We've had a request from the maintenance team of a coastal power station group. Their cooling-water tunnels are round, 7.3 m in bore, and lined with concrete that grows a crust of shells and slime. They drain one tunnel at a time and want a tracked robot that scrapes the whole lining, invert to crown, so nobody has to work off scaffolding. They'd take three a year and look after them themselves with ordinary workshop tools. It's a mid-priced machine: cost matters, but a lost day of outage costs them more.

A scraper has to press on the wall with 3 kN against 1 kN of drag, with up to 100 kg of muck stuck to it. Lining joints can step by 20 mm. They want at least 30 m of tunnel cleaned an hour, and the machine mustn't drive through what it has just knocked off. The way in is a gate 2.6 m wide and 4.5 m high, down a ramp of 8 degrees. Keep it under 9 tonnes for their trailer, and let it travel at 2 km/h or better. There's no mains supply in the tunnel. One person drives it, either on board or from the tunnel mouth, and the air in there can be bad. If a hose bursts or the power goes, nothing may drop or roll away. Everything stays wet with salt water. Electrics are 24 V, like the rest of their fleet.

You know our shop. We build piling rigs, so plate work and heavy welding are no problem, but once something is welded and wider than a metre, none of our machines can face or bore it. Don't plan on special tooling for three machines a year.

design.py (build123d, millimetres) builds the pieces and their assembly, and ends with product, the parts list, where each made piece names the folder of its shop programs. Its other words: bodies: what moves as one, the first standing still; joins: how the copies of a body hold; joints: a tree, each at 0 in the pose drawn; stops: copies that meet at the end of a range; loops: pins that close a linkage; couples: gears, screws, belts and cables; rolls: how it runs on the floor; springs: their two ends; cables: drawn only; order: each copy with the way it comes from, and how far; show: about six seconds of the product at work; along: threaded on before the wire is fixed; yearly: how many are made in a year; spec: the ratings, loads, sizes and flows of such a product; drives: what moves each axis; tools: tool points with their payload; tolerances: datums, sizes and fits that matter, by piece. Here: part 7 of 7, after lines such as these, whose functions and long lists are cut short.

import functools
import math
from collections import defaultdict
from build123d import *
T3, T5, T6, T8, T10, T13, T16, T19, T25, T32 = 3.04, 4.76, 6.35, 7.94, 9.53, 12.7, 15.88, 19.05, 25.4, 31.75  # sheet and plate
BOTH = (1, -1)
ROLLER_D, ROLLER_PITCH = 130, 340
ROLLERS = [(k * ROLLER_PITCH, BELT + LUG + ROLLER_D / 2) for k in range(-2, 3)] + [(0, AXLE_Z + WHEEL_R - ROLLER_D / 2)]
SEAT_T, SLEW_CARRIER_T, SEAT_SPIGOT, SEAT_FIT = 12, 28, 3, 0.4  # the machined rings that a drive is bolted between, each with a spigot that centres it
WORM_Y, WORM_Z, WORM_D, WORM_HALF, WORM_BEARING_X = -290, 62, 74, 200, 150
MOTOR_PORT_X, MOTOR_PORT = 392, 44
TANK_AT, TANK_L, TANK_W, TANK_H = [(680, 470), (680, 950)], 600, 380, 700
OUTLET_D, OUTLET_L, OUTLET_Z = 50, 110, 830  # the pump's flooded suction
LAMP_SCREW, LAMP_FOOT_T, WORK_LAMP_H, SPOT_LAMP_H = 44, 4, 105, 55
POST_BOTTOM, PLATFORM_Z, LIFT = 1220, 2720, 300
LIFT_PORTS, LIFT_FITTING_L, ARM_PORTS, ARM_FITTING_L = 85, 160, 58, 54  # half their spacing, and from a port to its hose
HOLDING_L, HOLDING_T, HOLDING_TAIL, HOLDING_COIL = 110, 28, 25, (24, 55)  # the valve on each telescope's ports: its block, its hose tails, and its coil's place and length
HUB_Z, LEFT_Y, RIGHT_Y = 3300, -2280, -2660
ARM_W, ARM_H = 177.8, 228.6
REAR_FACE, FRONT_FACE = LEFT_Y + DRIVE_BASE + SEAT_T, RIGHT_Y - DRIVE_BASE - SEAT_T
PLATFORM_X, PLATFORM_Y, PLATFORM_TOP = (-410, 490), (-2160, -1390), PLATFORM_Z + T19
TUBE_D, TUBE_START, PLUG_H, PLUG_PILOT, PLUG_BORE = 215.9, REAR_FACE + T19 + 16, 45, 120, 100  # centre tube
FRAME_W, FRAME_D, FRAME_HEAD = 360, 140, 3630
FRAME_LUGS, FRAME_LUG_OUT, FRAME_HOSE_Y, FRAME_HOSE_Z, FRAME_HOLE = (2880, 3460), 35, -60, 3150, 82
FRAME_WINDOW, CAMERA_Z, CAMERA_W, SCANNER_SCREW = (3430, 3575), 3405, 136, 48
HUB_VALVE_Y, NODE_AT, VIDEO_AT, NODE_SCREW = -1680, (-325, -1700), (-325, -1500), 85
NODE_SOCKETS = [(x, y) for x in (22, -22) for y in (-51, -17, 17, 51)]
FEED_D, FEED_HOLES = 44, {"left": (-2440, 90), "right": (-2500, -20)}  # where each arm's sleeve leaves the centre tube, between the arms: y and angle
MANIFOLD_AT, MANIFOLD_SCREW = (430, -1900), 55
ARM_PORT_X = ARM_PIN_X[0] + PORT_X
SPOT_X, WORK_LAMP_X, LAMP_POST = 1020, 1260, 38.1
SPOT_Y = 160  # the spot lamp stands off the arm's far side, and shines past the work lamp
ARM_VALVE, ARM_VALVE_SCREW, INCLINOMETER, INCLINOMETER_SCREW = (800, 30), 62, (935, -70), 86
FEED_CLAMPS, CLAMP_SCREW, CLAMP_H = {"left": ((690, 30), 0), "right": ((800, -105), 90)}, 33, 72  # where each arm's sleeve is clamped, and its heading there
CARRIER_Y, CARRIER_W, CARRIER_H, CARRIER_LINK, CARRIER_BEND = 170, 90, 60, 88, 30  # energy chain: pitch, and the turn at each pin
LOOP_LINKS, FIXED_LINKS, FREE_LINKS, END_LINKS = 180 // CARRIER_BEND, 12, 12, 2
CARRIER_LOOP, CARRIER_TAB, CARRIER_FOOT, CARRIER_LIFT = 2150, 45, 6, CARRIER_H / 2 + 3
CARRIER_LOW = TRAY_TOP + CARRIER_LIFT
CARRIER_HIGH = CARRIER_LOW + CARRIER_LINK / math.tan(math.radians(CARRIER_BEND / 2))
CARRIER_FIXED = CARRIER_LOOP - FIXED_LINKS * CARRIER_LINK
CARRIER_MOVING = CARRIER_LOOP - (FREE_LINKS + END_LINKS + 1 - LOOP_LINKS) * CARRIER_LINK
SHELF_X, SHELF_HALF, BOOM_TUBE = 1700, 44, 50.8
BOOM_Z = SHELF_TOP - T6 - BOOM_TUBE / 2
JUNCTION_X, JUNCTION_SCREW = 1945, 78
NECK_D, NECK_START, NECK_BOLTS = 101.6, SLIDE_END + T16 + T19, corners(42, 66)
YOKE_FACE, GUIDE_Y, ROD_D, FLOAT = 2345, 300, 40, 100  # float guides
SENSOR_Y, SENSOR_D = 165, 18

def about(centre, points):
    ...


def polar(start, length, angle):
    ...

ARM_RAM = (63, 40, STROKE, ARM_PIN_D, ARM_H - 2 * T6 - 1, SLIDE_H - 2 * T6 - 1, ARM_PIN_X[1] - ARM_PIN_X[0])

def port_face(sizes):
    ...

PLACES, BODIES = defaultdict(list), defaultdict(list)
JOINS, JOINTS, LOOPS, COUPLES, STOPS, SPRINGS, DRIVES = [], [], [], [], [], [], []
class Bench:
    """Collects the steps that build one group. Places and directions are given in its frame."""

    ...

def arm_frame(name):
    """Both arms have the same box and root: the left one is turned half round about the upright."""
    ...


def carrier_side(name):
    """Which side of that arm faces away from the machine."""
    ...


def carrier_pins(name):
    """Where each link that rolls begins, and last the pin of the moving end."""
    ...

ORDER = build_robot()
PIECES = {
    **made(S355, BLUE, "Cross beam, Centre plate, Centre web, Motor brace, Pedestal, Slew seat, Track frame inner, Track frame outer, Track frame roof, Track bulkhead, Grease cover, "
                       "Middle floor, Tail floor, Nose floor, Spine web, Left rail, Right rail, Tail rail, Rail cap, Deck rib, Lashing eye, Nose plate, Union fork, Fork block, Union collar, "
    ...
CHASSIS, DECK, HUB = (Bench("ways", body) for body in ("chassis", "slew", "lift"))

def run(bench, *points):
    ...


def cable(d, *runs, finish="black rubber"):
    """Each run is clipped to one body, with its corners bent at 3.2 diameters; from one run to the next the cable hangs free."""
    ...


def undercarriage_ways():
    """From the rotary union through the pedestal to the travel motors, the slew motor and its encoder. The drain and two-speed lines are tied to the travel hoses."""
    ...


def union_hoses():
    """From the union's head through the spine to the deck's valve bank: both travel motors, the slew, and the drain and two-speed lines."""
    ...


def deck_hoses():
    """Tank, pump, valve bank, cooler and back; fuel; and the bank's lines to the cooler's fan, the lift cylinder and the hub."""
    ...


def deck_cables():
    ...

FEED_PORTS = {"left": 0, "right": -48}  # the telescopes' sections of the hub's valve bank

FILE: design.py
def hub_ways():
    """From the bulkhead to the hub's valve bank, input module and video switch, and from these to both drives, the front frame and the arms' sleeves."""
    (mx, my), port, socket = MANIFOLD_AT, PLATFORM_TOP + 150, PLATFORM_TOP + 59
    worm, rear, front, room = HUB_Z + WORM_Y, REAR_FACE - SEAT_T - WORM_Z, FRONT_FACE + SEAT_T + WORM_Z, FRONT_FACE - T19 - 60
    node, video = about(NODE_AT, NODE_SOCKETS), about(VIDEO_AT, NODE_SOCKETS)

    def plugged(at, z):
        return (*at, socket), (*at, z)

    def through_tube(x, z, plug_x, plug_z):
        """Beside the arms' sleeves, and then through the plug's bore."""
        return (x, -1930, HUB_Z + z), (x, RIGHT_Y, HUB_Z + z), (plug_x, RIGHT_Y - 140, HUB_Z + plug_z)

    return [
        # pressure and return; load signal and pilot supply; power and CAN; Ethernet
        cable(30, run(HUB, (mx, my, PLATFORM_Z), (mx, my, 2870), (0, my + 40, 2850), (0, HUB_VALVE_Y - 70, 2850))),
        cable(14, run(HUB, (mx + 24, my, PLATFORM_Z), (mx + 24, my, 2800), (mx + 24, -1770, 2800), (190, -1770, 2830), (190, HUB_VALVE_Y, 2810), (128, HUB_VALVE_Y, 2810))),
        cable(10, run(HUB, (mx, my + 22, PLATFORM_Z), (mx, my + 22, 2820), (300, my + 80, 2930), (node[0][0], my + 80, 2930), *plugged(node[0], 2900)[::-1])),
        cable(6, run(HUB, (mx - 22, my + 10, PLATFORM_Z), (mx - 22, my + 10, 2800), (330, -1470, 2990), (video[3][0], -1470, 2990), *plugged(video[3], 2900)[::-1])),
        cable(6, run(HUB, *plugged(node[7], 2850), *plugged(video[4], 2850)[::-1])),
        cable(8, run(HUB, *plugged(node[1], 2850), (-260, -1850, 2830), (-96, -1850, 2809), (-96, HUB_VALVE_Y - 125, 2809))),
        # the swing drives' motors and encoders
        cable(6, run(HUB, *plugged(node[4], worm), (-380, -1950, worm), (-380, rear, worm), (-279, rear, worm))),
        *[cable(18, run(HUB, (96, HUB_VALVE_Y + k * 30, port), (96, HUB_VALVE_Y + k * 30, 2985 + k * 12), (150, -1850, 2950 + k * 12), (320 + k * 10, -1950, 2850), (320 + k * 10, rear + 45, 2850),
                        (MOTOR_PORT_X + k * 10, rear - 35, 2850), (MOTOR_PORT_X + k * 10, rear - 15, worm - MOTOR_PORT - 40), (MOTOR_PORT_X + k * 10, rear - 15, worm - MOTOR_PORT))) for k in BOTH],
        *[cable(18, run(HUB, (-96, HUB_VALVE_Y + k * 30, port), (-96, HUB_VALVE_Y + k * 30, HUB_Z - 45 + k * 10), *through_tube(-53 - k * 7, k * 10 - 45, -28, k * 10), (-28, room - k * 10, HUB_Z + k * 10),
                        (-28, room - k * 10, FRAME_HOSE_Z), (-400, room - k * 10, FRAME_HOSE_Z), (-400, room - k * 10, 2860 - k * 10), (-MOTOR_PORT_X, front + k * 10, 2860 - k * 10),
                        (-MOTOR_PORT_X, front + k * 10, worm - MOTOR_PORT))) for k in BOTH],
        cable(6, run(HUB, *plugged(node[5], HUB_Z + 90), (60, -1750, HUB_Z + 70), *through_tube(60, 35, 20, -10), (20, room + 35, HUB_Z - 10), (60, room + 28, FRAME_HOSE_Z - 15), (350, room + 28, FRAME_HOSE_Z - 15),
                     (350, front, worm), (279, front, worm))),
        # camera and scanner
        cable(6, run(HUB, *plugged(video[5], HUB_Z + 80), (42, -1700, HUB_Z + 80), *through_tube(42, 60, 0, 35), (0, room, HUB_Z + 35), (0, room - 20, CAMERA_Z + 70), (0, FRONT_FACE - T19 - FRAME_D - 5, CAMERA_Z + 70))),
        cable(6, run(HUB, *plugged(video[6], HUB_Z + 65), (52, -1700, HUB_Z + 60), *through_tube(52, 48, 10, 20), (10, room - 20, HUB_Z + 20), (0, room - 50, HUB_Z), (0, FRONT_FACE - T19 - FRAME_D, HUB_Z))),
        # power and CAN, and Ethernet, into each arm's sleeve
        *[cable(10, run(HUB, *plugged(node[2 + k], 2960 + 15 * k), (-270, -1780, 2960 + 15 * k), (x, -1780, 2960 + 15 * k), (x, HUB_VALVE_Y + 30 - FEED_D / 2, 2960 + 15 * k))) for k, x in enumerate(FEED_PORTS.values())],
        *[cable(6, run(HUB, *plugged(video[2 - k], 3040 + 15 * k), (x, video[2 - k][1], 3040 + 15 * k), (x, HUB_VALVE_Y + 30 + FEED_D / 2, 3040 + 15 * k))) for k, x in enumerate(FEED_PORTS.values())]]


def arm_feed(name, arm):
    """The sleeve with the arm's hoses and wires. It leaves the centre tube between the arms' planes, where neither sweeps, and hangs in a free loop to the clamp on the arm.
    Each loop is over 1300 long, and the worst end of the swing asks 1240; it is held at its two ends only, and the points between just mark its belly."""
    (y, angle), ((x, z), heading), start = FEED_HOLES[name], FEED_CLAMPS[name], (FEED_PORTS[name], HUB_VALVE_Y + 30)
    inside, outside = (polar((0, HUB_Z), r, angle) for r in (-50, TUBE_D / 2 + 10))
    gap, side = abs(y - arm.frame.position.Y), carrier_side(name) * (ARM_W / 2 + T10 + CLAMP_H / 2)
    belly = {"left": [((-130, gap, 385), (2, 0, 3)), ((490, gap, 145), (2, 0, -3.6))],  # over the arm
             "right": [((375, gap, -70), (4, 0, -10)), ((470, 0, -415), (9, -8, -4))]}[name]  # under it
    held = [polar((x, z), -15, heading), polar(ARM_VALVE, -44, heading)]
    return cable(FEED_D, run(HUB, (*start, PLATFORM_TOP + 150), (*start, inside[1]), (inside[0], y, inside[1]), (outside[0], y, outside[1])),
                 *[run(arm, point, Vector(point) + way) for point, way in belly], run(arm, *[(a, side, b) for a, b in held]))


def arm_ways(name):
    """The arm's sleeve, and its own lines."""
    out, frame, top = carrier_side(name), arm_frame(name), ARM_H / 2
    arm, slide, yoke = (Bench("ways", f"{name} {body}", frame) for body in ("swing", "telescope", "skew"))
    (x, z), y, chain, banjo = ARM_VALVE, out * 135, out * CARRIER_Y, port_face(ARM_RAM) + ARM_FITTING_L
    # the cylinder's hoses leave the valve by the face that the sleeve leaves free
    work_ports = {k: [(x - 20 + k * 10, y, z - 46), (x - 20 + k * 10, y, -160 - k * 8)] if name == "left" else
                  [(x - 42, y, z - k * 10), (680 + k * 10, y, z - k * 10), (680 + k * 10, y, -160 - k * 8)] for k in BOTH}
    *links, last = carrier_pins(name)
    middle = [(CARRIER_LINK / 2 - 5, 0, 0), (CARRIER_LINK / 2 + 5, 0, 0)]
    spot, work, junction = top + LAMP_POST + T10 + SPOT_LAMP_H, top + T10 + WORK_LAMP_H, INCLINOMETER[0]
    return [
        arm_feed(name, arm),
        *[cable(14, run(arm, *work_ports[k], (560, banjo + 10, -160 - k * 8), (420 - k * 20, banjo, -k * ARM_PORTS), (ARM_PORT_X + HOLDING_L + HOLDING_TAIL, banjo, -k * ARM_PORTS))) for k in BOTH],
        cable(6, run(arm, (junction - 75, y, INCLINOMETER[1]), (x + 50, y, INCLINOMETER[1] - 20), (x + 50, y, -195), (x + 20, banjo + 22, -195), (560, banjo + 22, -195), (400, banjo + 22, 0), (ARM_PORT_X, banjo + 22, 0),
                     (ARM_PORT_X, port_face(ARM_RAM), 0))),  # stroke sensor
        cable(6, run(arm, (junction - 70, y, INCLINOMETER[1] - 27), (x + 58, y, -203), (x + 20, banjo + 22, -203), (555, banjo + 22, -203), (400, banjo + 20, -HOLDING_COIL[0]),
                     (ARM_PORT_X + HOLDING_L + HOLDING_COIL[1], banjo, -HOLDING_COIL[0]))),  # holding valve
        cable(12, run(arm, (x - 35, y, z + 46), (x - 35, y, top + T10 + 75), (x - 35, out * 52, top + T10 + 75))),
        cable(6, run(arm, (x + 42, y, z), (junction - 40, y, z + 10), (junction - 40, y, -7))),
        cable(6, run(arm, (junction, y, 5), (junction, y, spot), (junction, -out * SPOT_Y, spot), (SPOT_X - 32, -out * SPOT_Y, spot))),
        cable(6, run(arm, (junction + 40, y, -7), (junction + 40, y, top + 20), (WORK_LAMP_X - 90, y / 2, top + 20), (WORK_LAMP_X - 90, 0, work), (WORK_LAMP_X - 34, 0, work))),
        cable(14, run(arm, (junction + 75, y, CARRIER_LOW), (CARRIER_FIXED - 40, chain, CARRIER_LOW), (CARRIER_LOOP - CARRIER_LINK / 2, chain, CARRIER_LOW)),
              *[run(Bench("ways", f"{name} link {k}", frame * link), *middle) for k, link in enumerate(links, 1)],
              run(slide, (last.position.X - CARRIER_LINK / 2, chain, CARRIER_HIGH), (CARRIER_MOVING - 100, chain, CARRIER_HIGH), (CARRIER_MOVING - 100, chain - out * 40, 170), (SHELF_X - 100, -out * 45, BOOM_Z),
                  (JUNCTION_X - 62, -out * 45, BOOM_Z))),
        cable(6, run(slide, (JUNCTION_X + 62, -out * 45, BOOM_Z), (NECK_START + 20, -out * 45, BOOM_Z), (NECK_START + 80, -out * 62, 20)),
              run(yoke, (YOKE_FACE - 60, -out * SENSOR_Y, 0), (YOKE_FACE - 45, -out * SENSOR_Y, 0)))]


# Supply: alternator 28 V 80 A and battery 24 V 70 Ah. The master switch fuses the starter's lead at 200 A, and the deck is its return. From the switch's 40 A fuse a two-core lead of 6 mm2, 24 V 28 A (gland 1),
# feeds the driver board, whose clamp diode blows that fuse if the poles are crossed, and whose two LEDs are read with the lid off. The board fuses three rails:
#   logic, 24 V 10 A: controller, console, cab fan, gas alarm, radio, hub node, video switch, arm lamps, cameras, scanner, three encoders, stroke, angle and float sensors;
#   valves, 24 V 15 A, for nine sections, two pilot valves, two arm valves, two holding valves and the run solenoid, through two relays in series that the three stop buttons hold (gland 2);
#   body lamps, 24 V 3 A, switched by the board's two transistors (gland 3).
# A pressed button drops both banks' pilot valves, the telescopes' holding valves and the engine's run solenoid: every axis is locked, the pump stops, and the accumulators empty to the tank.
# The relays hold themselves from the valves' rail, through an output of the controller; while the portable station drives, that output opens when its stop is pressed or its link drops.
# So they stay open when the button is released, until the reset key of the console or of the station is turned;
# the controller passes that on only while the back contacts of both relays show that neither is welded.
# The controller drives the deck's valve bank (gland 4: 1 A coils for both travel motors and their brakes, slew, lift and the cooler's fan); from there the CAN bus goes on to the engine,
# the lift's stroke sensor, the slip ring and slew encoder, and with the valves' rail up the sleeve to the hub node, which drives the hub's valve bank (both swing motors, both telescopes), reads the
# swing encoders, and feeds each arm's junction (arm valve, holding valve, stroke sensor, lamps, float sensor). Gland 5 serves the cab and its roof, and gland 6 the radio on the mast.
# Video goes by Ethernet: the three cameras of hub and heads and the scanner meet at the video switch, and a screened pair in the sleeve and in the leads of glands 4 to 6 takes it to console and radio.
# Pressure limits at the banks: travel 25 MPa, slew and swing 17, lift 16, telescopes 5.
CABLES = [*undercarriage_ways(), *union_hoses(), *deck_hoses(), *deck_cables(), *hub_ways(), *arm_ways("left"), *arm_ways("right")]


def both_arms(**values):
    return {f"{name} {joint}": value for name in ("left", "right") for joint, value in values.items()}


def reach_out(k):
    """The telescopes go out by two links, and the energy chains roll on by one."""
    return {"move": both_arms(telescope=2 * CARRIER_LINK * k, **{f"link {k}": -CARRIER_BEND, f"link {k + LOOP_LINKS}": CARRIER_BEND}), "seconds": 0.25, "steady": True}


ADVANCE = 800  # a little less than a blade's length
SHOW = [{"light": True, "move": {"roll": ADVANCE, "slew": 12, **both_arms(**{f"roller {k + 1}": -math.degrees(2 * ADVANCE / ROLLER_D) for k in range(len(ROLLERS))})}, "seconds": 1.4},
        {"move": {"slew": 0, "lift": 250}, "seconds": 0.9},
        *[reach_out(k) for k in range(1, LOOP_LINKS)],
        {"move": both_arms(float=-50, tilt=5, skew=2), "seconds": 0.3},
        {"move": both_arms(swing=112), "seconds": 1.8},
        {"move": both_arms(swing=0, tilt=-5, skew=-2), "seconds": 1.8}]

product = {
    "name": "Twin-arm tunnel cleaning crawler robot",
    "yearly": 3,
    "pieces": PIECES,
    "bodies": dict(BODIES),
    "joins": JOINS,
    "joints": JOINTS,
    "stops": STOPS,
    "couples": COUPLES,
    "springs": SPRINGS,
    "loops": LOOPS,
    "drives": DRIVES,
    "tools": [{"on": f"Blade carrier-{k}", "at": list((arm_frame(name) * Pos(2750, 0, 0)).position), "payload_kg": 100} for k, name in enumerate(("left", "right"), 1)],
    "cables": CABLES,
    "order": ORDER,
    "tolerances": {"together": [["Hub front plate", "Tube plug"]]},
    "rolls": {"along": [0, 1, 0], "wheels": [["right sprocket", "Sprocket-1"], ["left sprocket", "Sprocket-2"]]},
    "show": SHOW,
    "spec": {"grams": 7400000,
             "volts": 24,
             # the oil tank's outlet; from there on the oil runs in bought hoses and units
             "flows": [{"of": "oil", "bar": 0.1, "bore": OUTLET_D,
                        **{end: [TANK_AT[0][0] - TANK_L / 2 - x, TANK_AT[0][1], OUTLET_Z] for end, x in (("in", 1), ("out", OUTLET_L - 5))}}],
             "loads": [{"on": f"Blade carrier-{k}", "newtons": 3160, "way": Bench("", "", arm_frame(name)).way((-3, 0, -1))} for k, name in enumerate(("left", "right"), 1)]},  # the wall's push of 3 kN and drag of 1 kN
}
